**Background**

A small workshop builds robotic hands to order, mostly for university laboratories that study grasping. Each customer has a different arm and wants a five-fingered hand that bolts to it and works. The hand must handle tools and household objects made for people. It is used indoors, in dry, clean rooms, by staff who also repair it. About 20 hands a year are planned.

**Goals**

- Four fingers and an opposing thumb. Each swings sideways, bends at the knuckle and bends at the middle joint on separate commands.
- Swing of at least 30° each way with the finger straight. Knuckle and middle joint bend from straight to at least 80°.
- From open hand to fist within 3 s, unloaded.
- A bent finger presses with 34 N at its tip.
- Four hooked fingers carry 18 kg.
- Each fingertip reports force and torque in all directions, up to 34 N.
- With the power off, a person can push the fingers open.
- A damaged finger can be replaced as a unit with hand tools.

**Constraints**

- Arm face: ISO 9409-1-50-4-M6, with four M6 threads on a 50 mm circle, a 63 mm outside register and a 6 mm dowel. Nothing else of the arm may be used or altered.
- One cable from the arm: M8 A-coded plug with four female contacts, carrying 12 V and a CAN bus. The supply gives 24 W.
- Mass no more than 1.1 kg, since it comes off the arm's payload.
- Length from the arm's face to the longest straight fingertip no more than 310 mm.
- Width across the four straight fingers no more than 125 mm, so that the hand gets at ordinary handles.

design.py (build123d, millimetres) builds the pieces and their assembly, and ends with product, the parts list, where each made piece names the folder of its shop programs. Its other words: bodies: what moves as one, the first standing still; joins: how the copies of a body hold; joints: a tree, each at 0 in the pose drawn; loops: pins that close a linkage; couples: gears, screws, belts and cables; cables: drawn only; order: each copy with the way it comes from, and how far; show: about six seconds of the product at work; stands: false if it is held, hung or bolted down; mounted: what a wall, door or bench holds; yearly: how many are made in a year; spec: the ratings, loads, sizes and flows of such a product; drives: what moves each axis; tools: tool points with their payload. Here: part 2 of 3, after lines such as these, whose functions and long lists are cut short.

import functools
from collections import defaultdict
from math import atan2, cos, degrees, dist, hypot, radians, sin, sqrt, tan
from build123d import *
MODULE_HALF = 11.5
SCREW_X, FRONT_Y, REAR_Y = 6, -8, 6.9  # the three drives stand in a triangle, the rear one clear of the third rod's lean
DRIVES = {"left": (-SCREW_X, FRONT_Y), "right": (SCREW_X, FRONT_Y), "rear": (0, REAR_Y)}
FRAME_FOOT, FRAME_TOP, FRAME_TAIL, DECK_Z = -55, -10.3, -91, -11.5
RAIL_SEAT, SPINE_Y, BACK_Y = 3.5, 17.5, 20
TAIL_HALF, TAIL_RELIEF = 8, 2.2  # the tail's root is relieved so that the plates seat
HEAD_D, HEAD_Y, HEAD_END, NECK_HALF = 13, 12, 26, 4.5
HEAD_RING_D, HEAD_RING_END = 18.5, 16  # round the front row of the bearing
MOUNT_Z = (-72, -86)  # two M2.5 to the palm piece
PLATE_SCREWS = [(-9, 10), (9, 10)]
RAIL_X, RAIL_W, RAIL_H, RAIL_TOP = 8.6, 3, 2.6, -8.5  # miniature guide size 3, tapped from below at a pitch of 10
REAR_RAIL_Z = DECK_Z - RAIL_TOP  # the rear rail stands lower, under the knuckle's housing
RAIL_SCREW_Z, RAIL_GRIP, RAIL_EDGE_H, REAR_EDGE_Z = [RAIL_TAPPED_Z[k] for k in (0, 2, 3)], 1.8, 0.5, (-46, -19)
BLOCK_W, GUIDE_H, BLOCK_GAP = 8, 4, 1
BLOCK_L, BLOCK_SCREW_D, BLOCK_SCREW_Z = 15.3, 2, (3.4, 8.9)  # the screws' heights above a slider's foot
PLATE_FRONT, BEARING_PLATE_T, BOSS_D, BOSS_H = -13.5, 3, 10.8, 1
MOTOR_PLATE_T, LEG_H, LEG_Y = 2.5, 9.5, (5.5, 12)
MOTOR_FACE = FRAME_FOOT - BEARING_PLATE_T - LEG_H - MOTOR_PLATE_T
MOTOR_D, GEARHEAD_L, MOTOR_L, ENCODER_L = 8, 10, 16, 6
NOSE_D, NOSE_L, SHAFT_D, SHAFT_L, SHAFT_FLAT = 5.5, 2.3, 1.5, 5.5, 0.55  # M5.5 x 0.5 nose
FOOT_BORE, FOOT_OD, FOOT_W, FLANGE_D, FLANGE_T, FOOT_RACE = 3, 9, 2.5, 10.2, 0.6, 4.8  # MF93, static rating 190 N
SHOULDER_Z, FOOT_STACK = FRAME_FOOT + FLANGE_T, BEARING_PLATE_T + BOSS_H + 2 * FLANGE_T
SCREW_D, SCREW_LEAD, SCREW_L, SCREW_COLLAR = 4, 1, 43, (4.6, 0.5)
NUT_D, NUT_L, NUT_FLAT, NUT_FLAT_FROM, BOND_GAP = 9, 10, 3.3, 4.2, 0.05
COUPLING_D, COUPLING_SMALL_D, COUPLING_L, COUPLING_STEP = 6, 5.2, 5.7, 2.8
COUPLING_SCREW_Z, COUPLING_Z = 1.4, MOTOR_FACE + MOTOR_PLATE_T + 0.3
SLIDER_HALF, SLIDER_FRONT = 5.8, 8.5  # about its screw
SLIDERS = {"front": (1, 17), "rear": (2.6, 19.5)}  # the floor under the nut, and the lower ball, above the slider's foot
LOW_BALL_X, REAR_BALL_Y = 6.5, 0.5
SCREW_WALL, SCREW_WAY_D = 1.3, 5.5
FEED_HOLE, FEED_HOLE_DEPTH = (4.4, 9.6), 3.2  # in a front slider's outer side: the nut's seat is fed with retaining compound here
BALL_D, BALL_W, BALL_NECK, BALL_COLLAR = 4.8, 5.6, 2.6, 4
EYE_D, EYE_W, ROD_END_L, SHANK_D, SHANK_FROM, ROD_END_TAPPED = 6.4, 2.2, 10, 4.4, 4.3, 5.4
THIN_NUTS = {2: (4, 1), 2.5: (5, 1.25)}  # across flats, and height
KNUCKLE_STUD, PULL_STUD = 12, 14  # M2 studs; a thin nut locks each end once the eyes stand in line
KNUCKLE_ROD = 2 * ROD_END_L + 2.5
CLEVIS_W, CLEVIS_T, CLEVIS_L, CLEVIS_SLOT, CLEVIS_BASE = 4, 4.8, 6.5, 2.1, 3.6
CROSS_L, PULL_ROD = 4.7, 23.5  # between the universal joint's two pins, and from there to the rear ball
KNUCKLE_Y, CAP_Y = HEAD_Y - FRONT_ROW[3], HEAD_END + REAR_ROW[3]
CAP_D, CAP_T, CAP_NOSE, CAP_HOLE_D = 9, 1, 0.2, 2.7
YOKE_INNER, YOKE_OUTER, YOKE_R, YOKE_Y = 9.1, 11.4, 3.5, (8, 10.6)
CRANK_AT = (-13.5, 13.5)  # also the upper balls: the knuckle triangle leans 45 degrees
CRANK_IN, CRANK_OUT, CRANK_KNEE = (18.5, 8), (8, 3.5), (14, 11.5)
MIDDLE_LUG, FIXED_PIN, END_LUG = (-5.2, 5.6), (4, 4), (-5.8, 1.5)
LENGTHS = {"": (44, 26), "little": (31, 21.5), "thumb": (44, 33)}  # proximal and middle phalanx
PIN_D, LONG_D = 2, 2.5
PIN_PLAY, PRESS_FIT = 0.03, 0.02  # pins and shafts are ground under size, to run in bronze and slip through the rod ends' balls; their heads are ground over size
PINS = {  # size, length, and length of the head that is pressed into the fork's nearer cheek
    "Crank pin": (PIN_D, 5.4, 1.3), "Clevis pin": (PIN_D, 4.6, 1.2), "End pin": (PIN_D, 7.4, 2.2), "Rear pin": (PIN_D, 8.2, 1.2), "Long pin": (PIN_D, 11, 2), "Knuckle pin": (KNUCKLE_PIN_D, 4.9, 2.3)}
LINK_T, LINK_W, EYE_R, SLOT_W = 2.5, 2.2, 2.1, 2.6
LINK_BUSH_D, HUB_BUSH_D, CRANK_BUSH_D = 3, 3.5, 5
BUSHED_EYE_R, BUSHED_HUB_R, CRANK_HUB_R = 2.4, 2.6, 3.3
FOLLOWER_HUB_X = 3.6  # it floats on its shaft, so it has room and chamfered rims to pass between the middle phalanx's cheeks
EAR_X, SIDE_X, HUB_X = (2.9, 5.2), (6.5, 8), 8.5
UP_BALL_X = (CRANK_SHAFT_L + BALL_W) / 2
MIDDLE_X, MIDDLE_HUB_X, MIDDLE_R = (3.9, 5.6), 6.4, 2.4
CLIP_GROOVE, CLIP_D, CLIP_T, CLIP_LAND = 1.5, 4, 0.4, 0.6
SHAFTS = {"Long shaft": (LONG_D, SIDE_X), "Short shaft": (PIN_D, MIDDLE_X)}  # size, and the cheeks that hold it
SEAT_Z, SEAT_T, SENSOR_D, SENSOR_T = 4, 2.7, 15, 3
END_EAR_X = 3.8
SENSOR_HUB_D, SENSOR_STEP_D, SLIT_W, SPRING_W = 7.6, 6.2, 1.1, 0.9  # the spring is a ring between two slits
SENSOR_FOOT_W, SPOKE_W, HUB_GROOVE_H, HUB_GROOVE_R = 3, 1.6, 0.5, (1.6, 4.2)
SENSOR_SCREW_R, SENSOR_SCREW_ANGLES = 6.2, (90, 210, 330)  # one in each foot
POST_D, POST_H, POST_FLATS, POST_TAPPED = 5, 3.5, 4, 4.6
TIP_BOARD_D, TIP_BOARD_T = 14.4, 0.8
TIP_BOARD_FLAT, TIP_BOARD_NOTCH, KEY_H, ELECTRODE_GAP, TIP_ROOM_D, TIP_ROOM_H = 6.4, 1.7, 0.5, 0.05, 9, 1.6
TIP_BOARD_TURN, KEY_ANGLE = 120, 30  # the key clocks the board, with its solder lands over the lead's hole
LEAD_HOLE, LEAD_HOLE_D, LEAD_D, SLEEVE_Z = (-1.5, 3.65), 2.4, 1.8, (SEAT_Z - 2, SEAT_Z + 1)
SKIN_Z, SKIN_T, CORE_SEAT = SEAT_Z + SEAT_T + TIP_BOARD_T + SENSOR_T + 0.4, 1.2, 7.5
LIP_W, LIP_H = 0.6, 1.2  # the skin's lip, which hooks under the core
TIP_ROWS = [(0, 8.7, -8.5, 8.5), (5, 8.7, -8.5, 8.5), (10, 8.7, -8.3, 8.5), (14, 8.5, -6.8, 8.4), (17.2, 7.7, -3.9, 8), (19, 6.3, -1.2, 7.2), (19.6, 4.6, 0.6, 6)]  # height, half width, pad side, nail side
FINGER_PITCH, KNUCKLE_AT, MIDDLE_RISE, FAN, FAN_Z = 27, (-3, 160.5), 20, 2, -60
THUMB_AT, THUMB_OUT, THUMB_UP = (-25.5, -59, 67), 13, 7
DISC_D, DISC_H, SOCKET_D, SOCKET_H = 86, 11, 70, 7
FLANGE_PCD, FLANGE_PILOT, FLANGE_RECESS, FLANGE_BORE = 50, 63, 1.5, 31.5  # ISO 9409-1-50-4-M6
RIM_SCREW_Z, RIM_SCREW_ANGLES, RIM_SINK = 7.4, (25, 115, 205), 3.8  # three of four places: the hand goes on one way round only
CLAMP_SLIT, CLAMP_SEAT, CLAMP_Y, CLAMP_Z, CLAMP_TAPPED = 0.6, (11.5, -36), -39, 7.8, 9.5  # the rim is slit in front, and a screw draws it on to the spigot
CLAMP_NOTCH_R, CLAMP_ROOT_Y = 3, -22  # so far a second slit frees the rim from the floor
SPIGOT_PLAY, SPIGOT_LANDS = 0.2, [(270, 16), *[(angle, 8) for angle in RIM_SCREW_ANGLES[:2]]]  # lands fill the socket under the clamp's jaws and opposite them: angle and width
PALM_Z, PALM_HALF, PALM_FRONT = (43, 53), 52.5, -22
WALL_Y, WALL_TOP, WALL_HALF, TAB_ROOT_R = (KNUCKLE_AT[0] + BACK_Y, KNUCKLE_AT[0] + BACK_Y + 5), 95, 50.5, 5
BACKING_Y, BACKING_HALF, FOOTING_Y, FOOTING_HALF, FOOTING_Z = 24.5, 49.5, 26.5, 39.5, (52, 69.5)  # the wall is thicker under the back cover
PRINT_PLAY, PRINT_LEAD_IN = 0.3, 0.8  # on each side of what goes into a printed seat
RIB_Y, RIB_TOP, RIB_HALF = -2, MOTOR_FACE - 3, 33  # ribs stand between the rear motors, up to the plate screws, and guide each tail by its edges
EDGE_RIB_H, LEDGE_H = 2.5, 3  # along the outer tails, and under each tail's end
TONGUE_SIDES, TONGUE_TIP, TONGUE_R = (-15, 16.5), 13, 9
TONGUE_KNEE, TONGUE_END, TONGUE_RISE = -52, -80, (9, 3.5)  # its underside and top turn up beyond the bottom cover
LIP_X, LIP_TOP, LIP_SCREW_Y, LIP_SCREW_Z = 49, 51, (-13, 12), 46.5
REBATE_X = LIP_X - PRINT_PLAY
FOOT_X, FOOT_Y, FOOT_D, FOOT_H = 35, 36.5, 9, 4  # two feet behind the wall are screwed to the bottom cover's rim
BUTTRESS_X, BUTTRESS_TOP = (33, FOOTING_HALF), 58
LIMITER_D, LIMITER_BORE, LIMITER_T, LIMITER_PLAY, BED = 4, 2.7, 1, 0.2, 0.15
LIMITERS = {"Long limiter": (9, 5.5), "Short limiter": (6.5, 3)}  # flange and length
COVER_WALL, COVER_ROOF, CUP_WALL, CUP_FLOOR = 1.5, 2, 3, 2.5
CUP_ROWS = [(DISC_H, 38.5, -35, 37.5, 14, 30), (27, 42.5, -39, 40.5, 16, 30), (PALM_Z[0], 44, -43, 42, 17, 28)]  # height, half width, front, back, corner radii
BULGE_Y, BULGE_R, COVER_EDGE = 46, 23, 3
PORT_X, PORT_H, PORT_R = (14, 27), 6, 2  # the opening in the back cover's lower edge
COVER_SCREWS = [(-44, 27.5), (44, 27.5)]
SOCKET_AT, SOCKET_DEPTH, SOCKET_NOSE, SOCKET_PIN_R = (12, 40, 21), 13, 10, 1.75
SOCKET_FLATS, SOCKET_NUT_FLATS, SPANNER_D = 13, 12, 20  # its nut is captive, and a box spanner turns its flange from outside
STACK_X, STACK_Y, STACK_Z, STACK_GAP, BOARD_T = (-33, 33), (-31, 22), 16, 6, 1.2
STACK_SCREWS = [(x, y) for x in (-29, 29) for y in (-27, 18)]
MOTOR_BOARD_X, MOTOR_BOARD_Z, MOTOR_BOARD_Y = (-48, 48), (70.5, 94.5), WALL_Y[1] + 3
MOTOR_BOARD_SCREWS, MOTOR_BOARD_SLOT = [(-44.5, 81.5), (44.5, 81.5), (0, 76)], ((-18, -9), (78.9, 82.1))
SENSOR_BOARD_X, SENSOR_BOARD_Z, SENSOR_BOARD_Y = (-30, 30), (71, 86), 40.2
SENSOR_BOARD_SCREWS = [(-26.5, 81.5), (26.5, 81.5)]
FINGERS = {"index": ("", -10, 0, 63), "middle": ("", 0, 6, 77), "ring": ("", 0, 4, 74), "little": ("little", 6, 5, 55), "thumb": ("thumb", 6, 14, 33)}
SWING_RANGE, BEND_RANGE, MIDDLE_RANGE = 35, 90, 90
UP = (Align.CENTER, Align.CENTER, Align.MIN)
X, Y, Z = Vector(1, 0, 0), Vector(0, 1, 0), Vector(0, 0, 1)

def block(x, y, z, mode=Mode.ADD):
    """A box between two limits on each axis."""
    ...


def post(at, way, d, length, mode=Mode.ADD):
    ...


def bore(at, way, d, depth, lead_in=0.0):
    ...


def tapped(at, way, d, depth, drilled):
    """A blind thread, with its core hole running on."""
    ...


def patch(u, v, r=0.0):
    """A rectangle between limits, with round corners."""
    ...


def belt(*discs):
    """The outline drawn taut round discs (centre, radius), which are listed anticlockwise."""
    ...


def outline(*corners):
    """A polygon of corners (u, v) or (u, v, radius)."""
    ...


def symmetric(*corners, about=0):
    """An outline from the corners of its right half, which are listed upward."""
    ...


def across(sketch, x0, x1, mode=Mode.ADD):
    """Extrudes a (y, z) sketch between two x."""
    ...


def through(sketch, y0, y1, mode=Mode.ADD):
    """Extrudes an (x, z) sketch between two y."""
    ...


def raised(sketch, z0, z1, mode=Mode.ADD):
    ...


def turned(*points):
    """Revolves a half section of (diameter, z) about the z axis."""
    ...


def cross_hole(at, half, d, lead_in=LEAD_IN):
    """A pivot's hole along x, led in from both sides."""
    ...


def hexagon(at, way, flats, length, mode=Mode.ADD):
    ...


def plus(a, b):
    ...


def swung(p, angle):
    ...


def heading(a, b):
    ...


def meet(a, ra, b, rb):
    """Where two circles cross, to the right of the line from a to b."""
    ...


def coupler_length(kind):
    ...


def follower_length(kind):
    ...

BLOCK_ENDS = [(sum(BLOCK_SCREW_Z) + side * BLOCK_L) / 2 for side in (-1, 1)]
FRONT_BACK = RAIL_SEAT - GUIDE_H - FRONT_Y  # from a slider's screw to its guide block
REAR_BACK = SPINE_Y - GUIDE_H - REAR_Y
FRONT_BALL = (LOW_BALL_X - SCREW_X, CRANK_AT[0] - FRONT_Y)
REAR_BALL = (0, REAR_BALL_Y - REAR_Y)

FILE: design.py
def clip_shaft(size, cheek):
    """A ground pivot shaft with a groove for an E-clip outside each cheek. Its head, toward +z, is pressed into one of them, so that it turns in the bushes only."""
    (inner, half), shank, over = cheek, size - PIN_PLAY, size + PRESS_FIT
    groove = half + CLIP_T + 0.05
    point, head = ([(0, groove + CLIP_LAND), (d - 0.3, groove + CLIP_LAND), (d, groove + CLIP_LAND - 0.15), (d, groove), (CLIP_GROOVE, groove), (CLIP_GROOVE, half), (d, half)] for d in (shank, over))
    turned(*[(d, -z) for d, z in point], (shank, inner), (over, inner), *reversed(head))


def pin_outline(size, length, head, end=0.15, bore=0):
    """The half section of a stepped pin, with its head toward +z."""
    d, over, half = size - PIN_PLAY, size + PRESS_FIT, length / 2
    return (bore, -half), (d - 2 * end, -half), (d, end - half), (d, half - head), (over, half - head), (over, half - end), (over - 2 * end, half), (bore, half)


def make_pin(name):
    with BuildPart() as pin:
        turned(*pin_outline(*PINS[name]))
    return pin.part


def make_crank_pin():
    return make_pin("Crank pin")


def make_clevis_pin():
    return make_pin("Clevis pin")


def make_end_pin():
    return make_pin("End pin")


def make_rear_pin():
    return make_pin("Rear pin")


def make_long_pin():
    return make_pin("Long pin")


def make_knuckle_pin():
    return make_pin("Knuckle pin")


def make_long_shaft():
    with BuildPart() as shaft:
        clip_shaft(*SHAFTS["Long shaft"])
    return shaft.part


def make_short_shaft():
    with BuildPart() as shaft:
        clip_shaft(*SHAFTS["Short shaft"])
    return shaft.part


SENSOR_SCREWS = [swung((SENSOR_SCREW_R, 0), angle) for angle in SENSOR_SCREW_ANGLES]
SEAT_TOP, SENSOR_Z = SEAT_Z + SEAT_T, SEAT_Z + SEAT_T + TIP_BOARD_T


def make_end_link():
    with BuildPart() as link:
        post((0, 0, SEAT_Z), Z, SENSOR_D, SEAT_T)
        with BuildSketch(Plane.XY.offset(SEAT_TOP)):  # key
            Circle(SENSOR_D / 2)
            add(Rot(Z=KEY_ANGLE) * patch((TIP_BOARD_FLAT + 0.05, SENSOR_D), (-SENSOR_D, SENSOR_D)), mode=Mode.INTERSECT)
        extrude(amount=KEY_H)
        for side in (-1, 1):
            ear = (side * SLOT_W / 2, side * END_EAR_X)
            back, front = BUSHED_EYE_R, END_LUG[0] - EYE_R + 0.1
            across(belt(((0, 0), back), (END_LUG, EYE_R - 0.1)), *ear)
            across(outline((back, 0), (back, SEAT_Z), (front, SEAT_Z), (front, END_LUG[1])), *ear)
        cross_hole((0, 0), END_EAR_X, LINK_BUSH_D)
        cross_hole(END_LUG, END_EAR_X, PIN_D)
        bore((0, 0, SEAT_TOP), -Z, TIP_ROOM_D, TIP_ROOM_H)
        bore((*LEAD_HOLE, SEAT_Z), Z, LEAD_HOLE_D, SEAT_T)
        for x, y in SENSOR_SCREWS:
            bore((x, y, SEAT_Z), Z, 1.7, SEAT_T)
    return link.part


INNER_SLIT_R, OUTER_SLIT_R = (SENSOR_HUB_D + SLIT_W) / 2, (SENSOR_HUB_D + 3 * SLIT_W) / 2 + SPRING_W
HOLLOW_R, HOLLOW_W = (INNER_SLIT_R + OUTER_SLIT_R) / 2, 2 * SLIT_W + SPRING_W


def arcs_between(r, width, land, first=0):
    """Three points of each of three curved slots, which leave a land at each foot, or turned from there."""
    spare = degrees((land + width) / 2 / r)
    return [[swung((r, 0), angle + first + turn) for turn in (spare, 60, 120 - spare)] for angle in SENSOR_SCREW_ANGLES]


def make_sensor_body():
    """The six-axis sensor's spring: three spokes carry the hub on a narrow ring, which stands on three feet. The feet bear on the board, and so set the gap.
    Ring and spokes have the body's full height and round roots: 34 N on the pad give 75 MPa and move the hub's edge by 0.004, and it takes over six times that to set them."""
    hub = SENSOR_T + 0.4
    with BuildPart() as body:
        turned((0, 0), (SENSOR_D, 0), (SENSOR_D, SENSOR_T), (SENSOR_STEP_D, SENSOR_T), (SENSOR_STEP_D, hub), (POST_D, hub), (POST_D, SENSOR_T + POST_H), (0, SENSOR_T + POST_H))
        bore((0, 0, 0), Z, 2 * INNER_SLIT_R, ELECTRODE_GAP)
        for r, width, land, first, depth in ((HOLLOW_R, HOLLOW_W - 0.04, SENSOR_FOOT_W, 0, ELECTRODE_GAP), (OUTER_SLIT_R, SLIT_W, SENSOR_FOOT_W, 0, SENSOR_T), (INNER_SLIT_R, SLIT_W, SPOKE_W, 60, SENSOR_T)):
            with BuildSketch():
                for points in arcs_between(r, width, land, first):
                    SlotArc(Edge.make_three_point_arc(*points), width)
            extrude(amount=depth, mode=Mode.SUBTRACT)
        with BuildSketch():  # a groove over each pair of electrodes gives them an edge by which they feel shear and twist
            with PolarLocations(sum(HUB_GROOVE_R) / 2, 3, SENSOR_SCREW_ANGLES[0]):
                SlotCenterToCenter(HUB_GROOVE_R[1] - HUB_GROOVE_R[0], 1)
        extrude(amount=HUB_GROOVE_H, mode=Mode.SUBTRACT)
        for side in (-1, 1):
            block((side * POST_FLATS / 2, side * POST_D), (-POST_D, POST_D), (hub, SENSOR_T + POST_H), Mode.SUBTRACT)
        tapped((0, 0, SENSOR_T + POST_H), -Z, 2, POST_TAPPED, POST_TAPPED + 0.7)
        for x, y in SENSOR_SCREWS:
            bore((x, y, 0), Z, 1.6, SENSOR_T)
    return body.part


def tip_board_outline():
    """The board lies parts down, so its angles run against the fingertip's."""
    with BuildSketch() as sketch:
        Circle(TIP_BOARD_D / 2)
        add(Rot(Z=TIP_BOARD_TURN - KEY_ANGLE) * patch((TIP_BOARD_FLAT, TIP_BOARD_D), (-TIP_BOARD_D, TIP_BOARD_D)), mode=Mode.SUBTRACT)
        with PolarLocations(SENSOR_SCREW_R + 1, 3, TIP_BOARD_TURN - SENSOR_SCREW_ANGLES[0]):
            SlotCenterToCenter(2, TIP_BOARD_NOTCH, mode=Mode.SUBTRACT)
    return sketch.sketch


def make_tip_board():
    with BuildPart() as board:
        raised(tip_board_outline(), 0, TIP_BOARD_T)
    return board.part


@functools.cache
def tip_form(wall):
    """The fingertip, or what lies a wall's thickness inside it."""
    top = TIP_ROWS[-1][0]
    return Solid.make_loft([Wire(Edge.make_ellipse(half - wall * 1.001, (nail - pad) / 2 - wall, Plane((0, (pad + nail) / 2, z * (top - wall) / top)))) for z, half, pad, nail in TIP_ROWS])


def make_tip_hollow():
    """The room inside the skin."""
    _, half, _, nail = TIP_ROWS[0]
    with BuildPart() as hollow:
        add(tip_form(SKIN_T))
        with BuildSketch():
            Circle(2 * half)
            Ellipse(half - SKIN_T - LIP_W, nail - SKIN_T - LIP_W, mode=Mode.SUBTRACT)
        extrude(amount=LIP_H, mode=Mode.SUBTRACT)
    return hollow.part


def make_tip_core():
    with BuildPart() as core:
        add(make_tip_hollow())
        with BuildSketch():
            Circle(POST_D / 2 + 0.1)
            Rectangle(POST_FLATS + 0.2, 2 * POST_D, mode=Mode.INTERSECT)
        extrude(amount=POST_H - 0.3, mode=Mode.SUBTRACT)
        bore((0, 0, 0), Z, 2.3, CORE_SEAT)
        bore((0, 0, CORE_SEAT), Z, 4.2, 20)
    return core.part


def make_tip_skin():
    with BuildPart() as skin:
        add(tip_form(0))
        add(make_tip_hollow(), mode=Mode.SUBTRACT)
    return skin.part


# ---------------------------------------------------------------- where the modules stand
def module_place(finger):
    if finger == "thumb":
        return Pos(THUMB_AT) * Rot(Z=-THUMB_OUT) * Rot(X=90 - THUMB_UP) * Rot(Z=180)
    k = list(FINGERS).index(finger)
    rise, fan = MIDDLE_RISE * (finger == "middle"), {"index": -FAN, "little": FAN}.get(finger, 0)
    return Pos((k - 1.5) * FINGER_PITCH, KNUCKLE_AT[0], KNUCKLE_AT[1] + FAN_Z + rise) * Rot(Y=fan) * Pos(Z=-FAN_Z)


def spot(place, *p):
    return (place * Pos(*p)).position


def way(place, v):
    return spot(place, *v) - place.position


TAB_X = module_place("middle").position.X
UPRIGHT = [finger for finger in FINGERS if finger != "thumb"]
THUMB = module_place("thumb")
THUMB_TILT = 11  # it slides in tail first at this angle, and tips down into its bed
TILTED_THUMB = THUMB * Pos(0, BACK_Y, FRAME_TAIL) * Rot(X=THUMB_TILT) * Pos(0, -BACK_Y, -FRAME_TAIL)
THUMB_LEAD, THUMB_SLEEVE_Z = (13.5, 1.5), -80  # the sensor lead's way beside the thumb
KEEL_Z, KEEL_T = (MOUNT_Z[1] + 2, FRAME_TOP - 4), 2.5  # the floor of the thumb's bed
FEET = [(side * FOOT_X, FOOT_Y, PALM_Z[0]) for side in (-1, 1)]
INSERT_D, INSERT_L = 3.5, 4


# ---------------------------------------------------------------- palm, covers and base
def palm_outline():
    """A bar under the four fingers, and a tongue under the thumb."""
    roots = [(THUMB_AT[0] + side / cos(radians(THUMB_OUT)) + (PALM_FRONT - THUMB_AT[1]) * tan(radians(THUMB_OUT)), PALM_FRONT) for side in TONGUE_SIDES]
    tips = [plus(THUMB_AT, swung((side, -TONGUE_TIP), -THUMB_OUT)) for side in TONGUE_SIDES]
    return outline((-PALM_HALF, PALM_FRONT, 3), (*roots[0], 10), (*tips[0], TONGUE_R), (*tips[1], TONGUE_R - 3), (*roots[1], 14), (PALM_HALF, PALM_FRONT, 1), (PALM_HALF, WALL_Y[1]), (-PALM_HALF, WALL_Y[1]))


def in_module(place, x, y, z, mode=Mode.ADD):
    """A box between limits in a module's coordinates."""
    with Locations(place):
        block(x, y, z, mode)


def make_limiter(name):
    """The face that it is drawn down on lies on z = 0."""
    flange, length = LIMITERS[name]
    with BuildPart() as limiter:
        turned((LIMITER_BORE, 0), (LIMITER_D, 0), (LIMITER_D, length - LIMITER_T), (flange, length - LIMITER_T), (flange, length), (LIMITER_BORE, length))
    return limiter.part


def make_long_limiter():
    return make_limiter("Long limiter")


def make_short_limiter():
    return make_limiter("Short limiter")


def module_limiter(finger):
    return "Short limiter" if finger == "thumb" else "Long limiter"


def limiter_seat(name, at, out):
    flange, length = LIMITERS[name]
    bore(at, out, LIMITER_D + 2 * LIMITER_PLAY, length)
    bore(Vector(at) + out * (length - LIMITER_T - BED), out, flange + 2 * LIMITER_PLAY, 10)


LEAD_SLOT_HALF, LEAD_SLOT_H, LEAD_EXIT = 4.5, 4, MOTOR_FACE - GEARHEAD_L - MOTOR_L - ENCODER_L + 2
SLOT_RUN_OUT, ROOF_STEP = 5, 1  # the middle finger's slot runs on into the thumb's tunnel, whose roof steps down behind the motor plate, under a board's insert


def make_palm():
    with BuildPart() as palm:
        low, high = PALM_Z
        raised(palm_outline(), low, 2 * high)
        side_view = outline((WALL_Y[1], low), (WALL_Y[1], high), (TONGUE_KNEE, high, 60), (TONGUE_END, high + TONGUE_RISE[1]), (TONGUE_END, low + TONGUE_RISE[0]), (TONGUE_KNEE, low, 30))
        across(side_view, -2 * PALM_HALF, 2 * PALM_HALF, Mode.INTERSECT)
        sides = palm.faces().filter_by(lambda face: abs(face.normal_at().Z) < 0.1 and face.center().Y < WALL_Y[1] - 1).edges()
        fillet([edge for edge in palm.faces().filter_by(lambda face: face.normal_at().Z > 0.9).edges() if edge in sides], 0.9)
        through(symmetric((PALM_HALF, low), (WALL_HALF, WALL_TOP, 2)), *WALL_Y)
        through(patch((-BACKING_HALF, BACKING_HALF), (FOOTING_Z[0], WALL_TOP), 2), WALL_Y[1], BACKING_Y)
        through(symmetric((FOOTING_HALF, low), (FOOTING_HALF, FOOTING_Z[0]), (BACKING_HALF, FOOTING_Z[0], 2), (BACKING_HALF, FOOTING_Z[1], 2)), WALL_Y[1], FOOTING_Y)
        flank = [(MODULE_HALF + 2 * TAB_ROOT_R, WALL_TOP - 1), (MODULE_HALF + 2 * TAB_ROOT_R, WALL_TOP), (MODULE_HALF, WALL_TOP, TAB_ROOT_R), (MODULE_HALF, WALL_TOP + MIDDLE_RISE, 2)]
        through(symmetric(*flank, about=TAB_X), WALL_Y[0], BACKING_Y)
        rib_top = KNUCKLE_AT[1] + RIB_TOP
        across(outline((WALL_Y[0], high), (WALL_Y[0], rib_top), (RIB_Y, rib_top, 5), (RIB_Y, high)), -RIB_HALF, RIB_HALF)
        block((-WALL_HALF, WALL_HALF), (WALL_Y[0] - EDGE_RIB_H, WALL_Y[0]), (high, rib_top))
        cheek = outline((WALL_Y[0], rib_top - 6), (WALL_Y[0], rib_top + MIDDLE_RISE), (WALL_Y[0] - 8, rib_top + MIDDLE_RISE, 2), (RIB_Y, rib_top - 3), (RIB_Y, rib_top - 6))
        across(cheek, TAB_X - MODULE_HALF, TAB_X + MODULE_HALF)  # the ribs run on up the middle finger's tab
        half, flared = TAIL_HALF + PRINT_PLAY, TAIL_HALF + PRINT_PLAY + PRINT_LEAD_IN
        for finger in UPRIGHT:
            place, end = module_place(finger), LEAD_EXIT - 4 - SLOT_RUN_OUT * (finger == "middle")
            seat = symmetric((half, end), (half, RIB_TOP - 2), (flared, RIB_TOP + 0.5), (flared, 0))
            extrude(place * (Plane.XZ.offset(-BACK_Y) * seat), 2 * BACK_Y, dir=way(place, -Y), mode=Mode.SUBTRACT)
            in_module(place, (-TAIL_HALF - 1, TAIL_HALF + 1), (SPINE_Y, BACK_Y), (FRAME_TAIL - LEDGE_H, FRAME_TAIL))
        for side in (-1, 1):
            rebate = [(REBATE_X - PRINT_LEAD_IN, low), (2 * PALM_HALF, low), (2 * PALM_HALF, LIP_TOP), (REBATE_X, LIP_TOP), (REBATE_X, low + PRINT_LEAD_IN)]
            through(outline(*[(side * x, z) for x, z in rebate]), -100, 100, Mode.SUBTRACT)  # the bottom cover's lips
            for y in LIP_SCREW_Y:
                bore((side * REBATE_X, y, LIP_SCREW_Z), X * -side, INSERT_D, INSERT_L + 2)
            across(outline((FOOTING_Y, low), (FOOT_Y, low), (FOOT_Y, low + FOOT_H), (FOOTING_Y, BUTTRESS_TOP)), side * BUTTRESS_X[0], side * BUTTRESS_X[1])
        for at in FEET:
            post(at, Z, FOOT_D, FOOT_H)
            limiter_seat("Short limiter", at, Z)
        in_module(THUMB, (-10.5, 10.5), (SPINE_Y, BACK_Y + KEEL_T), (FRAME_TAIL - 2, FRAME_FOOT + 14))  # keel
        in_module(THUMB, (-14.5, 14.5), (BACK_Y - 4, BACK_Y + 2.2), KEEL_Z)
        in_module(THUMB, (-14.5, 14.5), (BACK_Y - 8, BACK_Y), (KEEL_Z[0], FRAME_FOOT))  # its cheeks
        in_module(THUMB, (-12, 12), (-18, BACK_Y), (MOTOR_FACE - 3, FRAME_TOP + 1), Mode.SUBTRACT)  # the thumb's bed
        in_module(THUMB, (-12, 12), (-14, SPINE_Y), (-110, FRAME_TOP), Mode.SUBTRACT)
        for roof, end in ((-14, MOTOR_FACE - 1), (ROOF_STEP - 14, -110)):
            in_module(TILTED_THUMB, (-12, 12), (roof, 0), (end, FRAME_TOP), Mode.SUBTRACT)
        in_module(THUMB, (0, THUMB_LEAD[0]), (THUMB_LEAD[1] - 1, THUMB_LEAD[1] + 1), (-110, FRAME_FOOT), Mode.SUBTRACT)
        bore(spot(THUMB, *THUMB_LEAD, -110), way(THUMB, Z), LEAD_HOLE_D, 110 + FRAME_FOOT)  # way of the thumb's sensor lead, and seat of its sleeve
        in_module(THUMB, (-half, half), (0, BACK_Y), (FRAME_TAIL - 0.5, FRAME_TOP), Mode.SUBTRACT)
        in_module(THUMB, (-HEAD_D / 2, HEAD_D / 2), (0, BACK_Y + 0.5), (FRAME_TOP + 1, 0), Mode.SUBTRACT)
        bore(THUMB.position, way(THUMB, Y), HEAD_D + 1.5, 2 * BACK_Y)
        bore(THUMB.position, way(THUMB, Y), HEAD_RING_D + 1, HEAD_RING_END + 0.5)
        for finger in FINGERS:
            place = module_place(finger)
            for z in MOUNT_Z:
                limiter_seat(module_limiter(finger), spot(place, 0, BACK_Y, z), way(place, Y))
        for finger in UPRIGHT:  # ways of the motor leads
            x, _, z = spot(module_place(finger), 0, 0, LEAD_EXIT)
            through(patch((x - LEAD_SLOT_HALF, x + LEAD_SLOT_HALF), (z - LEAD_SLOT_H / 2, z + LEAD_SLOT_H / 2), 1.9), WALL_Y[0], FOOTING_Y, Mode.SUBTRACT)
        for x, z in MOTOR_BOARD_SCREWS:
            post((x, BACKING_Y, z), Y, 6.6, MOTOR_BOARD_Y - BACKING_Y)
            bore((x, MOTOR_BOARD_Y, z), -Y, INSERT_D, INSERT_L + 2.5)
    return palm.part


def rounded_plan(z, half, front, back, front_r, back_r, wall=0.0):
    half, front, back = half - wall, front + wall, back - wall
    return Plane.XY.offset(z) * outline((-half, front, front_r - wall), (half, front, front_r - wall), (half, back, back_r - wall), (-half, back, back_r - wall))


def bulge_plan(wall=0.0, front=WALL_Y[1]):
    half = PALM_HALF - wall
    return outline((-half, front), (half, front), (half, BULGE_Y - wall, BULGE_R - wall), (-half, BULGE_Y - wall, BULGE_R - wall))


SHOULDER_ROWS = [(28, 40, -14, 38, 4, 26), (39, PALM_HALF, PALM_FRONT, BULGE_Y, 4, BULGE_R), (PALM_Z[0], PALM_HALF, PALM_FRONT, BULGE_Y, 4, BULGE_R)]
RIM_W, RIM_R = 6, 4


def make_bottom_cover():
    floor = DISC_H + CUP_FLOOR
    with BuildPart() as cover:
        loft([rounded_plan(*row) for row in CUP_ROWS])
        fillet(cover.faces().sort_by(Axis.Z)[-1].edges(), RIM_R)
        loft([rounded_plan(*row) for row in SHOULDER_ROWS], ruled=True)
        low, middle, top = CUP_ROWS
        loft([rounded_plan(floor, *low[1:], CUP_WALL - 0.5), rounded_plan(*middle, CUP_WALL), rounded_plan(top[0] - 6, *top[1:], CUP_WALL + 0.7), rounded_plan(top[0] - 2.5, *top[1:], RIM_W), rounded_plan(top[0] + 1, *top[1:], RIM_W)], ruled=True, mode=Mode.SUBTRACT)
        for side in (-1, 1):
            across(patch((PALM_FRONT + 1, WALL_Y[1]), (PALM_Z[0] - 3, LIP_TOP - 0.2), 1), side * LIP_X, side * PALM_HALF)
            for y in LIP_SCREW_Y:
                limiter_seat("Short limiter", (side * REBATE_X, y, LIP_SCREW_Z), X * side)
        for at in FEET:
            bore(at, -Z, INSERT_D, INSERT_L + 1.5)
        with BuildSketch(Plane.XY.offset(DISC_H)):  # spigot in the arm attachment
            for angle, width in SPIGOT_LANDS:
                Rectangle(SOCKET_D, width, rotation=angle, align=(Align.MIN, Align.CENTER))
            Circle(SOCKET_D / 2, mode=Mode.INTERSECT)
            Circle(SOCKET_D / 2 - SPIGOT_PLAY)
            Circle(SOCKET_D / 2 - SPIGOT_PLAY - INSERT_L, mode=Mode.SUBTRACT)
        extrude(amount=-SOCKET_H + 0.3)
        for angle in RIM_SCREW_ANGLES:
            out = Vector(*swung((1, 0), angle))
            bore(out * (SOCKET_D / 2) + Z * RIM_SCREW_Z, -out, INSERT_D, 6)
        in_module(THUMB, (-15, 15), (0, BACK_Y + 2.5), KEEL_Z, Mode.SUBTRACT)
        for x, y in STACK_SCREWS:
            post((x, y, floor), Z, 7, STACK_Z - floor)
            bore((x, y, STACK_Z), -Z, INSERT_D, STACK_Z - DISC_H)
        post(SOCKET_AT, -Y, 18, 5.5)  # flat seat of the connector
        hexagon(Vector(SOCKET_AT) - Y * 2, -Y, SOCKET_NUT_FLATS + 0.3, 10, Mode.SUBTRACT)
        bore(SOCKET_AT, Y, SPANNER_D, 10)
        bore(SOCKET_AT, -Y, 10.2, 3)
        for x, y in COVER_SCREWS:
            bore((x, y, PALM_Z[0]), -Z, 2.8, 20)
            bore((x, y, PALM_Z[0] - 3.5), -Z, 5.4, 20)
    return cover.part


SENSOR_LEAD_X = {"index": -31, "middle": 1, "ring": 19, "little": 33}
LEAD_SEATS = {finger: Vector(x, MOTOR_BOARD_Y + 2.5, WALL_TOP + 1.2) for finger, x in SENSOR_LEAD_X.items()}
LEAD_SLANT = Vector(0, 1, -0.9).normalized()

def make_back_cover():
    with BuildPart() as cover:
        raised(bulge_plan(), PALM_Z[0], WALL_TOP + COVER_ROOF)
        fillet(cover.faces().sort_by(Axis.Z)[-1].edges().filter_by(lambda e: e.center().Y > WALL_Y[1] + 0.1), COVER_EDGE)
        raised(bulge_plan(COVER_WALL, 0), PALM_Z[0], WALL_TOP + 0.3, Mode.SUBTRACT)
        tab = MODULE_HALF + TAB_ROOT_R
        block((TAB_X - tab, TAB_X + tab), (0, BACKING_Y + 0.3), (WALL_TOP, WALL_TOP + COVER_ROOF), Mode.SUBTRACT)  # round the middle finger's tab
        through(patch(PORT_X, (PALM_Z[0] - PORT_H, PALM_Z[0] + PORT_H), PORT_R), BULGE_Y - 2 * COVER_WALL, BULGE_Y, Mode.SUBTRACT)
        for x, y in COVER_SCREWS:
            side = 1 if x > 0 else -1
            raised(patch((x - side * 4, side * (PALM_HALF - 1.5)), (y - 4, y + 2.5), 1), PALM_Z[0], PALM_Z[0] + 8)
            post((x, y, PALM_Z[0]), Z, 8, 8)
            bore((x, y, PALM_Z[0]), Z, INSERT_D, INSERT_L + 2)
        for x, z in SENSOR_BOARD_SCREWS:
            post((x, SENSOR_BOARD_Y, z), Y, 6.6, BULGE_Y - COVER_WALL - SENSOR_BOARD_Y)
            bore((x, SENSOR_BOARD_Y, z), Y, INSERT_D, INSERT_L + 0.5)
        for at in LEAD_SEATS.values():  # each sensor lead slips in by a slot, and its sleeve is bonded in the seat
            block((at.X - 1, at.X + 1), (0, at.Y), (WALL_TOP - 1, WALL_TOP + 3), Mode.SUBTRACT)
            bore(at - LEAD_SLANT * 5, LEAD_SLANT, LEAD_HOLE_D, 10)
    return cover.part


FLANGE_HOLES = [swung((FLANGE_PCD / 2, 0), 45 + 90 * k) for k in range(4)]
FLANGE_DOWEL = (FLANGE_PCD / 2, 0)
RIM_POCKETS, RIM_POCKET_W, RIM_POCKET_H = [(-25, 13), (37, 103), (127, 193)], 5, 10  # the rim is hollow from below between its screws
RIM_POCKET_ARCS = [[swung(((DISC_D + SOCKET_D) / 4, 0), angle) for angle in (first, (first + last) / 2, last)] for first, last in RIM_POCKETS]


def make_arm_attachment():
    floor = DISC_H - SOCKET_H
    with BuildPart() as disc:
        turned((FLANGE_BORE, FLANGE_RECESS), (FLANGE_PILOT, FLANGE_RECESS), (FLANGE_PILOT, 0.5), (FLANGE_PILOT + 1, 0), (DISC_D - 2, 0), (DISC_D, 1), (DISC_D, DISC_H - 1), (DISC_D - 2, DISC_H),
               (SOCKET_D + 1, DISC_H), (SOCKET_D, DISC_H - 0.5), (SOCKET_D, floor), (FLANGE_BORE, floor))
        for x, y in FLANGE_HOLES:
            bore((x, y, 0), Z, 6.6, floor)
        bore((*FLANGE_DOWEL, 0), Z, 6, floor)
        for angle in RIM_SCREW_ANGLES:
            out = Vector(*swung((1, 0), angle))
            bore(out * (DISC_D / 2) + Z * RIM_SCREW_Z, -out, 2.7, 10)
            bore(out * (DISC_D / 2) + Z * RIM_SCREW_Z, -out, 5, RIM_SINK)
        with BuildSketch():
            for points in RIM_POCKET_ARCS:
                SlotArc(Edge.make_three_point_arc(*points), RIM_POCKET_W)
        extrude(amount=RIM_POCKET_H, mode=Mode.SUBTRACT)
        block((-CLAMP_SLIT / 2, CLAMP_SLIT / 2), (-DISC_D, 0.5 - SOCKET_D / 2), (0, DISC_H), Mode.SUBTRACT)
        block((-DISC_D, DISC_D), (-DISC_D, CLAMP_ROOT_Y), (floor, floor + CLAMP_SLIT), Mode.SUBTRACT)
        across(patch((-DISC_D, CLAMP_SEAT[1]), (floor, 2 * DISC_H), CLAMP_NOTCH_R), CLAMP_SEAT[0], DISC_D, Mode.SUBTRACT)
        bore((CLAMP_SEAT[0], CLAMP_Y, CLAMP_Z), -X, 3.2, CLAMP_SEAT[0])
        tapped((0, CLAMP_Y, CLAMP_Z), -X, 3, CLAMP_TAPPED, CLAMP_TAPPED + 1.5)
    return disc.part


# ---------------------------------------------------------------- boards
def bare_board(u, v, holes):
    raised(patch(u, v, 3), 0, BOARD_T)
    for x, y in holes:
        bore((x, y, 0), Z, 2.7, BOARD_T)


def make_stack_board():
    """Main, driver and link board share one outline."""
    with BuildPart() as board:
        bare_board(STACK_X, STACK_Y, STACK_SCREWS)
    return board.part


def make_main_board():
    return make_stack_board()


def make_driver_board():
    return make_stack_board()


def make_link_board():
    return make_stack_board()


def mirrored(limits):
    return [-x for x in reversed(limits)]


def make_motor_board():
    """Its parts face the back of the hand, so its own x runs against the hand's."""
    with BuildPart() as board:
        bare_board(mirrored(MOTOR_BOARD_X), MOTOR_BOARD_Z, [(-x, z) for x, z in MOTOR_BOARD_SCREWS])
        raised(patch(mirrored(MOTOR_BOARD_SLOT[0]), MOTOR_BOARD_SLOT[1], 1), 0, BOARD_T, Mode.SUBTRACT)  # the middle finger's plugs pass here
    return board.part


def make_sensor_board():
    with BuildPart() as board:
        bare_board(SENSOR_BOARD_X, SENSOR_BOARD_Z, SENSOR_BOARD_SCREWS)
    return board.part


# ---------------------------------------------------------------- standard parts
def make_cap_screw(d, length):
    head = {2: 3.8, 2.5: 4.5, 3: 5.5}[d]
    with BuildPart() as screw:
        turned((0, -length), (0.75 * d, -length), (d, -length + d / 8), (d, 0), (head, 0), (head, 0.9 * d), (head - d / 6, d), (0, d))
        with BuildSketch(Plane.XY.offset(d)):
            RegularPolygon((d - 0.5) / 2, 6, major_radius=False)
        extrude(amount=-d / 2, mode=Mode.SUBTRACT)
    return screw.part


def make_pan_screw(d, length, head, height):
    with BuildPart() as screw:
        turned((0, -length), (0.75 * d, -length), (d, -length + d / 8), (d, 0), (head, 0), (head, height * 0.45), (head * 0.6, height), (0, height))
        for u, v in ((head / 4, d / 10), (d / 10, head / 4)):
            block((-u, u), (-v, v), (height * 0.35, height), Mode.SUBTRACT)
    return screw.part


def make_button_screw(length):
    with BuildPart() as screw:
        turned((0, -length), (1.9, -length), (2.5, 0.3 - length), (2.5, 0), (4.7, 0), (4.7, 0.2), (4.3, 0.55), (3.3, 1.05), (1.9, 1.4), (0, 1.4))
        with BuildSketch(Plane.XY.offset(1.4)):
            RegularPolygon(0.75, 6, major_radius=False)
        extrude(amount=-0.9, mode=Mode.SUBTRACT)
    return screw.part


def make_set_screw(d, length):
    with BuildPart() as screw:
        turned((0, -length), (0.75 * d, -length), (d, -length + d / 8), (d, 0), (0, 0))
        with BuildSketch():
            RegularPolygon(d / 4, 6, major_radius=False)
        extrude(amount=-0.39 * length, mode=Mode.SUBTRACT)
    return screw.part


def make_thin_nut(d):
    flats, height = THIN_NUTS[d]
    with BuildPart() as nut:
        turned((d, 0), (flats, 0), (1.16 * flats, height / 4), (1.16 * flats, 0.75 * height), (flats, height), (d, height))
        hexagon((0, 0, 0), Z, flats, height, Mode.INTERSECT)
    return nut.part


def make_clip():
    with BuildPart() as clip:
        Cylinder(CLIP_D / 2, CLIP_T, align=UP)
        bore((0, 0, 0), Z, CLIP_GROOVE, CLIP_T)
        raised(outline((0, -0.64), (0.7, -0.64), (CLIP_D, -1.6), (CLIP_D, 1.6), (0.7, 0.64), (0, 0.64)), 0, CLIP_T, Mode.SUBTRACT)
    return clip.part


def make_sleeve(outer, inner, z0, z1):
    with BuildPart() as sleeve:
        turned((inner, z0), (outer, z0), (outer, z1), (inner, z1))
    return sleeve.part


def make_socket():
    """M8 A-coded inlet, with pins, so that the live cable has the sockets; its flange's seat lies on z = 0."""
    with BuildPart() as socket:
        turned((0, -10), (10, -10), (10, 0), (8, 0), (8, SOCKET_NOSE), (0, SOCKET_NOSE))
        hexagon((0, 0, 0), Z, SOCKET_FLATS, 3)
        with PolarLocations(SOCKET_PIN_R, 4, 45):
            with Locations((0, 0, -SOCKET_DEPTH)):
                Cylinder(0.7, 3, align=UP)
    return socket.part


def make_socket_nut():
    with BuildPart() as nut:
        hexagon((0, 0, 0), Z, SOCKET_NUT_FLATS, 2.5)
        bore((0, 0, 0), Z, 10, 2.5)
    return nut.part


PLUG_Z = (3.5, 39)


def make_plug():
    with BuildPart() as plug:
        turned((0, SOCKET_NOSE), (8, SOCKET_NOSE), (8, PLUG_Z[0]), (11, PLUG_Z[0]), (11, 11), (12.5, 12), (12.5, 26), (9, 32), (7, PLUG_Z[1]), (0, PLUG_Z[1]))
    return plug.part


# ---------------------------------------------------------------- the linkage
def linkage(kind, swing, bend, curl):
    """Where each moving link of a finger stands in its module."""
    first, second = LENGTHS[kind]
    at = {"yoke": Rot(Y=swing)}
    at["proximal"] = at["yoke"] * Rot(X=bend)
    at["middle"] = at["proximal"] * Pos(Z=first) * Rot(X=curl)
    lug = plus((0, first), swung(MIDDLE_LUG, curl))
    out = meet(CRANK_AT, hypot(*CRANK_OUT), lug, coupler_length(kind))
    at["crank"] = at["proximal"] * Pos(0, *CRANK_AT) * Rot(X=heading(CRANK_AT, out) - heading((0, 0), CRANK_OUT))
    at["coupler"] = at["proximal"] * Pos(0, *out) * Rot(X=heading(out, lug) - 90)
    fixed = swung(FIXED_PIN, -curl)
    end = meet((0, second), hypot(*END_LUG), fixed, follower_length(kind))
    at["follower"] = at["middle"] * Pos(0, *fixed) * Rot(X=heading(fixed, end) - 90)
    at["tip"] = at["middle"] * Pos(Z=second) * Rot(X=heading((0, second), end) - heading((0, 0), END_LUG))
    for name, side in (("left", -1), ("right", 1)):
        top = spot(at["proximal"], side * UP_BALL_X, *CRANK_AT)
        ball = Vector(side * LOW_BALL_X, CRANK_AT[0], top.Z - sqrt(KNUCKLE_ROD**2 - (top.X - side * LOW_BALL_X) ** 2 - (top.Y - CRANK_AT[0]) ** 2))
        at[f"{name} slider"] = Pos(*DRIVES[name], ball.Z - SLIDERS["front"][1])
        at[f"{name} rod"] = Plane(ball, Y.cross(top - ball), top - ball).location
    pin, axis, ball = spot(at["crank"], 0, *CRANK_IN), way(at["crank"], X), Vector(0, REAR_BALL_Y, -20)
    for _ in range(30):  # the cross hangs in the crank's plane and points at the rear ball
        down = (ball - pin - axis * (ball - pin).dot(axis)).normalized()
        low = pin + down * CROSS_L
        ball = Vector(0, REAR_BALL_Y, low.Z - sqrt(PULL_ROD**2 - low.X**2 - (low.Y - REAR_BALL_Y) ** 2))
    at["cross"] = Plane(pin, axis, -down).location
    at["rear rod"] = Plane(low, way(at["cross"], Y).cross(low - ball), low - ball).location
    at["rear slider"] = Pos(*DRIVES["rear"], ball.Z - SLIDERS["rear"][1])
    return at


def named(kind, piece):
    return f"{kind} {piece}".strip().capitalize()


places, bodies = defaultdict(list), defaultdict(list, palm=[])
joins, joints, loops, couples, drives, tools, order, cables = ([] for _ in range(8))


def put(piece, place, body="palm"):
    """Places one copy, and gives its name."""
    places[piece].append(place)
    bodies[body].append(name := f"{piece}-{len(places[piece])}")
    return name


def facing(place, at, out):
    """The place of a round part whose z axis points out."""
    return place * Plane(at, z_dir=out).location


def step(copies, out, travel):
    return {"put": [copies] if isinstance(copies, str) else list(copies), "from": list(out), "travel": travel}


def build_drives(finger, m, at):
    """The frame with its guides, sliders, screws and motors. Gives what the finger needs of it: copies, and steps of the order."""
    x, y, z = (way(m, v) for v in (X, Y, Z))
    frame = put("Frame", m)
    steps, got = [{"put": [frame]}], {"frame": frame}
    swinging, end = f"{finger} yoke", facing(m, (0, CAP_Y, 0), Y)
    front, rear = ([put(f"{row} bearing outer", seat), put(f"{row} bearing inner", seat, swinging)] for row, seat in (("Front", facing(m, (0, HEAD_Y, 0), -Y)), ("Knuckle", facing(m, (0, HEAD_END, 0), Y))))
    got["yoke"] = put("Knuckle yoke", m * at["yoke"], swinging)
    joins.append([front[1], got["yoke"], "glue"])  # the cap doesn't clamp the front inner ring: retaining compound keeps it from creeping on the journal
    steps += [step(front, -y, 6), step(got["yoke"], -y, 25), step(rear, y, 6), step(put("Bearing cap", end, swinging), y, 5), step(put("Yoke screw", end * Pos(Z=CAP_T), swinging), y, 12)]

    plate = put("Bearing plate", m * Pos(Z=FRAME_FOOT - BEARING_PLATE_T))
    motor_plate = put("Motor plate", m * Pos(Z=MOTOR_FACE))
    bearing_steps, motor_steps, foot_steps, feed_steps = [{"put": [plate]}], [{"put": [motor_plate]}], [], []
    for name in ("rear", "left", "right"):
        sliding, turning, rod_body = (f"{finger} {name} {part}" for part in ("slider", "screw", "rod"))
        axis, s, rod = m * Pos(*DRIVES[name]), m * at[f"{name} slider"], m * at[f"{name} rod"]
        rear, side, foot, along = name == "rear", -1 if name == "left" else 1, at[f"{name} slider"].position.Z, way(rod, Z)
        row = "rear" if rear else "front"
        (floor, up), (hole_x, back) = SLIDERS[row], (0, REAR_BACK) if rear else (side * (RAIL_X - SCREW_X), FRONT_BACK)
        seat = m * (Pos(0, SPINE_Y, REAR_RAIL_Z) if rear else Pos(side * RAIL_X, RAIL_SEAT))

        # Slider, guide, screw and rod are built aside, and go to the frame as one.
        slider = put(f"{name} slider".capitalize(), s, sliding)
        guide = [put("Guide rail", seat), put("Guide block", s * Pos(hole_x, back + GUIDE_H), sliding)]
        block_fixing = [put("Block screw", facing(s, (hole_x, back - SCREW_WALL, height), -Y), sliding) for height in BLOCK_SCREW_Z]
        screw, nut = put("Ball screw", axis * Pos(Z=SHOULDER_Z), turning), put("Ball nut", s * Pos(Z=floor), sliding)
        ball_at = s * Pos(*(REAR_BALL if rear else (side * FRONT_BALL[0], FRONT_BALL[1])), up)
        low = rod * Pos(Z=-PULL_ROD) if rear else rod
        low_end = [put("Rod end", low, rod_body), put("Rod end ball", ball_at, sliding)]
        pin = put("Rear pin" if rear else "Long pin", facing(s, (0, (REAR_BALL if rear else FRONT_BALL)[1], up), X * side), sliding)
        joins.extend([[pin, slider, "press"], [nut, slider, "glue"]])
        stud, length, mouth = ("Pull rod", PULL_STUD, PULL_ROD - CLEVIS_L) if rear else ("Knuckle rod", KNUCKLE_STUD, KNUCKLE_ROD - ROD_END_L)
        nut_screw = put("Nut screw", facing(s, (hole_x, -NUT_FLAT - 4, BLOCK_SCREW_Z[1]), -Y), sliding)
        unit = [{"put": [slider]}, step(guide, y, 10), step(block_fixing, -y, 25), step([screw, nut], z, 70), step(nut_screw, -y, 10), step(low_end, z, 15), step(pin, x * side, 15),
                step(put(stud, low * Pos(Z=(ROD_END_L + mouth + length) / 2), rod_body), along, 8),
                *[step(put("Rod nut", low * Pos(Z=height) * Rot(Z=90), rod_body), along, 14) for height in (ROD_END_L, mouth - THIN_NUTS[2][1])]]
        if rear:
            got["clevis"] = put("Clevis", rod, rod_body)
            unit.append(step(got["clevis"], along, 8))
        else:
            upper_ball = put("Rod end ball", m * at["proximal"] * Pos(side * UP_BALL_X, *CRANK_AT), f"{finger} proximal")
            unit.append(step([put("Rod end", rod * Pos(Z=KNUCKLE_ROD) * Rot(X=180), rod_body), upper_ball], along, 8))
        got[f"{name} group"] = {"group": sliding, "steps": unit}
        got[f"{name} fixing"] = step([put("Rail screw", facing(seat, (0, RAIL_GRIP, height), Y)) for height in RAIL_SCREW_Z], y, 20)

        rings = axis * Pos(Z=FRAME_FOOT), facing(axis, (0, 0, FRAME_FOOT - BEARING_PLATE_T - BOSS_H), -Z)
        upper, lower = ([put("Foot bearing outer", ring), put("Foot bearing inner", ring, turning)] for ring in rings)
        bearing_steps.append(step(upper, z, 5))
        foot_steps += [step(put("Bearing shim", axis * Pos(Z=SHOULDER_Z - FOOT_W), turning), -z, 10), step(lower, -z, 10),
                       step(put("Lock nut", facing(axis, (0, 0, SHOULDER_Z - FOOT_STACK), -Z), turning), -z, 8)]
        face, c = axis * Pos(Z=MOTOR_FACE), axis * Pos(Z=COUPLING_Z)
        got[name] = [put("Gear motor", face), put("Motor shaft", face, turning)]
        motor_steps += [step([*got[name], put("Encoder", face)], -z, 10), step(put("Coupling", c, turning), z, 12),
                        step(put("Coupling screw", facing(c, (0, -SHAFT_FLAT - 2, COUPLING_SCREW_Z), -Y), turning), -y, 25), step(put("Coupling disc", c * Pos(Z=COUPLING_STEP), turning), z, 10)]
        if not rear:
            motor_steps.append(step(put("Nose screw", facing(face, (0, -NOSE_D / 2 - 2, MOTOR_PLATE_T / 2), -Y)), -y, 6))
            feed_steps.append(step(put("Feed screw", facing(s, (side * SLIDER_HALF, *FEED_HOLE), X * side), sliding), x * side, 6))

        lowest, highest = (SHOULDER_Z, DECK_Z - BLOCK_ENDS[1]) if rear else (FRAME_FOOT - BLOCK_ENDS[0], RAIL_TOP - BLOCK_ENDS[1])
        travel = [lowest - foot, highest - foot]
        joints.append({"name": sliding, "type": "slide", "on": "palm", "moves": sliding, "at": s.position, "axis": z, "range": travel})
        joints.append({"name": turning, "type": "hinge", "on": "palm", "moves": turning, "at": c.position, "axis": z})
        couples.append({"follows": turning, "drive": sliding, "ratio": -360 / SCREW_LEAD, "between": [screw, nut], "unit": True})
        if rear:
            loops.append({"between": [sliding, rod_body], "type": "ball", "at": ball_at.position, "axis": along})
        else:
            joints.append({"name": rod_body, "type": "ball", "on": sliding, "moves": rod_body, "at": ball_at.position, "axis": along, "range": [-35, 35]})
            loops.append({"between": [f"{finger} proximal", rod_body], "type": "ball", "at": spot(rod, 0, 0, KNUCKLE_ROD), "axis": along})
    got["first steps"] = steps
    got["last steps"] = [{"group": f"{finger} bearings", "steps": bearing_steps}, step(f"@{finger} bearings", -z, 45), *foot_steps, {"group": f"{finger} motors", "steps": motor_steps}, step(f"@{finger} motors", -z, 40),
                         step([put("Plate screw", facing(m, (*p, MOTOR_FACE), -Z)) for p in PLATE_SCREWS], -z, 55), *feed_steps]
    return got


def build_finger(finger, m, at, got):
    """Phalanges, crank, links and fingertip, pinned to the module."""
    kind, swing, bend, curl = FINGERS[finger]
    first, second = LENGTHS[kind]
    p, mid, tip, crank = (m * at[link] for link in ("proximal", "middle", "tip", "crank"))
    body = lambda link: f"{finger} {link}"
    x = way(p, X)

    def pressed(piece, place, pivot, link, pressed_in):
        pin = put(piece, facing(place, (0, *pivot), X), body(link))
        joins.append([pin, pressed_in, "press"])
        return step(pin, x, 16)

    def bushed(piece, place, link, bonded_in, *seats):
        """Bushes go in from the same side as their pin, the farthest first."""
        bushes = [put(piece, facing(place, seat, X), body(link)) for seat in seats]
        joins.extend([bush, bonded_in, "glue"] for bush in bushes)
        return [step(bush, x, 16) for bush in bushes]

    def flush(half):
        return [(side * (half - LINK_T / 2), 0, 0) for side in (-1, 1)]

    def shaft(piece, place, pivot, link, pressed_in, clip_way):
        pin, (_, (_, half)) = put(piece, facing(place, (0, *pivot), X), body(link)), SHAFTS[piece]
        joins.append([pin, pressed_in, "press"])
        clips = [put("E-clip", place * Plane((side * half, *pivot), -clip_way, X * side).location, body(link)) for side in (-1, 1)]
        joins.extend([clip, pin, "snap"] for clip in clips)
        return [step(pin, x, 22), step(clips, way(place, clip_way), 6)]

    end_link, board = put("End link", tip, body("tip")), put("Tip board", tip * Pos(Z=SENSOR_Z) * Rot(Z=TIP_BOARD_TURN) * Rot(X=180), body("tip"))
    core, skin = (put(piece, tip * Pos(Z=SKIN_Z), body("tip")) for piece in ("Tip core", "Tip skin"))
    sleeve = put("Lead sleeve", tip * Pos(*LEAD_HOLE), body("tip"))
    joins.extend([[sleeve, end_link, "glue"], [skin, core, "snap"]])
    out = way(tip, Z)
    follower = put(named(kind, "follower link"), m * at["follower"], body("follower"))
    follower_steps = [{"put": [follower]}, *bushed("Hub bush", m * at["follower"], "follower", follower, *flush(FOLLOWER_HUB_X)),
                      *bushed("Link bush", m * at["follower"], "follower", follower, (0, 0, follower_length(kind)))]
    tip_steps = [{"put": [end_link]}, *bushed("Link bush", tip, "tip", end_link, *flush(END_EAR_X)), step(sleeve, -out, 8), step(board, out, 5), step(put("Sensor body", tip * Pos(Z=SENSOR_Z), body("tip")), out, 5),
                 step([put("Sensor screw", facing(tip, (*s, SEAT_Z), -Z), body("tip")) for s in SENSOR_SCREWS], -out, 15), step(core, out, 8),
                 step(put("Tip screw", tip * Pos(Z=SKIN_Z + CORE_SEAT), body("tip")), out, 25), step(skin, out, 25),
                 {"group": body("follower"), "steps": follower_steps}, step("@" + body("follower"), -out, 12), pressed("End pin", tip, END_LUG, "tip", end_link)]
    middle = put(named(kind, "middle phalanx"), mid, body("middle"))
    middle_steps = [{"put": [middle]}, *bushed("Hub bush", mid, "middle", middle, *flush(MIDDLE_HUB_X)), {"group": body("tip"), "steps": tip_steps}, step("@" + body("tip"), way(mid, Z), 50),
                    *shaft("Short shaft", mid, (0, second), "middle", middle, Y)]
    bell, short = put("Bell crank", crank, body("crank")), kind if kind == "little" else ""
    coupler = put(named(short, "coupler link"), m * at["coupler"], body("coupler"))
    coupler_steps = [{"put": [coupler]}, *bushed("Link bush", m * at["coupler"], "coupler", coupler, (0, 0, 0), (0, 0, coupler_length(kind)))]
    proximal = put(named(short, "proximal phalanx"), p, body("proximal"))
    hubs = [put("Knuckle bush", facing(p, (side * HUB_X, 0, 0), X * side), body("proximal")) for side in (-1, 1)]
    joins.extend([bush, proximal, "glue"] for bush in hubs)
    crank_steps = [{"put": [bell]}, *bushed("Crank bush", crank, "crank", bell, (0, 0, 0)), step(put("Cross", m * at["cross"], body("cross")), -way(m * at["cross"], Z), 10),
                   pressed("Crank pin", crank, CRANK_IN, "crank", bell), {"group": body("coupler"), "steps": coupler_steps}, step("@" + body("coupler"), way(crank, Z), 10),
                   pressed("Crank pin", crank, CRANK_OUT, "crank", bell)]
    finger_steps = [{"put": [proximal]}, step(hubs[0], -x, 5), step(hubs[1], x, 5), {"group": body("crank"), "steps": crank_steps}, step("@" + body("crank"), way(p, Y), 30),
                    pressed("Crank shaft", p, CRANK_AT, "proximal", proximal), {"group": body("middle"), "steps": middle_steps}, step("@" + body("middle"), way(p, Z), 45),
                    *shaft("Long shaft", p, (0, first), "proximal", proximal, -Y), *shaft("Long shaft", p, plus((0, first), FIXED_PIN), "proximal", proximal, Y), pressed("Long pin", mid, MIDDLE_LUG, "middle", middle)]
    rod, front = m * at["rear rod"], -way(m, Y)
    pin = put("Clevis pin", facing(rod, (0, 0, 0), Y), body("rear rod"))
    joins.append([pin, got["clevis"], "press"])
    finger_steps += [got["rear group"], step("@" + body("rear slider"), -way(rod, Z), 25), step(pin, way(rod, Y), 8)]
    steps = [*got["first steps"], {"group": body("finger"), "steps": finger_steps}, step("@" + body("finger"), front, 45), got["rear fixing"]]
    for name, side in (("left", -1), ("right", 1)):
        stub = put("Knuckle pin", facing(m * at["yoke"], (side * (SIDE_X[0] + YOKE_OUTER) / 2, 0, 0), X * side), body("yoke"))
        joins.append([stub, got["yoke"], "press"])
        steps += [step(stub, x * side, 8), got[f"{name} group"], {"put": ["@" + body(f"{name} slider")], "path": [list(front * 14), list(way(m, X) * side * 30)]}, got[f"{name} fixing"],
                  step(put("Rod screw", facing(p, (side * (UP_BALL_X + BALL_W / 2), *CRANK_AT), X * side), body("proximal")), x * side, 14)]

    def hinge(name, on, moves, place, axis=X, limits=None):
        joints.append({"name": body(name), "type": "hinge", "on": on if on == "palm" else body(on), "moves": body(moves), "at": place.position, "axis": way(place, axis), **({"range": limits} if limits else {})})

    # Each range holds by itself. Together they narrow: the rod ends' tilt leaves 35 degrees of swing with a straight knuckle, 31 at 20 of bend, 18 at 45 and 11 at 84;
    # the sliders' stops leave 3 at 90, and the third rod leaves 33 with the middle joint at 25, and 22 at 90. The controller keeps within this, and clear of the neighbours
    hinge("swing", "palm", "yoke", m, Y, [-SWING_RANGE - swing, SWING_RANGE - swing])
    hinge("knuckle", "yoke", "proximal", p, X, [-bend, BEND_RANGE - bend])
    hinge("middle joint", "proximal", "middle", mid, X, [-curl, MIDDLE_RANGE - curl])
    hinge("end joint", "middle", "tip", tip)
    hinge("crank", "proximal", "crank", crank)
    hinge("coupler", "crank", "coupler", m * at["coupler"])
    hinge("follower", "proximal", "follower", m * at["follower"])
    hinge("cross", "crank", "cross", m * at["cross"])
    hinge("clevis", "cross", "rear rod", m * at["rear rod"], Y)
    loops.append({"between": [body("middle"), body("coupler")], "at": spot(mid, 0, *MIDDLE_LUG), "axis": x})
    loops.append({"between": [body("tip"), body("follower")], "at": spot(tip, 0, *END_LUG), "axis": x})
    # 1.1 mN m x 16 on a 1 mm lead gives each slider 80 N at stall, 45 N for good, and 12 mm/s unloaded. The levers change with the pose:
    # 7 to 9 mm for the swing and 13.5 to 19 for the knuckle, with two sliders each, and 9 to 20 for the middle joint; rated at 7.8, 13.5 and 15
    # At stall the pad presses with 35 N where the finger is bent (knuckle 45, middle joint 80), 14 N in a flat pinch (68, 24), 24 N straight on its stop, and nowhere under 10.5 N.
    drives.append({"joint": body("swing"), "by": got["left"], "with": body("knuckle"), "rated": 0.7, "peak": 1.25, "speed": 85, "brake": False})
    drives.append({"joint": body("knuckle"), "by": got["right"], "with": body("swing"), "rated": 1.2, "peak": 2.15, "speed": 50, "brake": False})
    drives.append({"joint": body("middle joint"), "by": got["rear"], "with": body("knuckle"), "rated": 0.68, "peak": 1.2, "speed": 45, "brake": False})
    tools.append({"on": skin, "at": spot(tip, 0, -7, SKIN_Z + 11), "payload_kg": 0.6})  # a 3 kg grasp on five fingers, estimated
    return steps + got["last steps"]
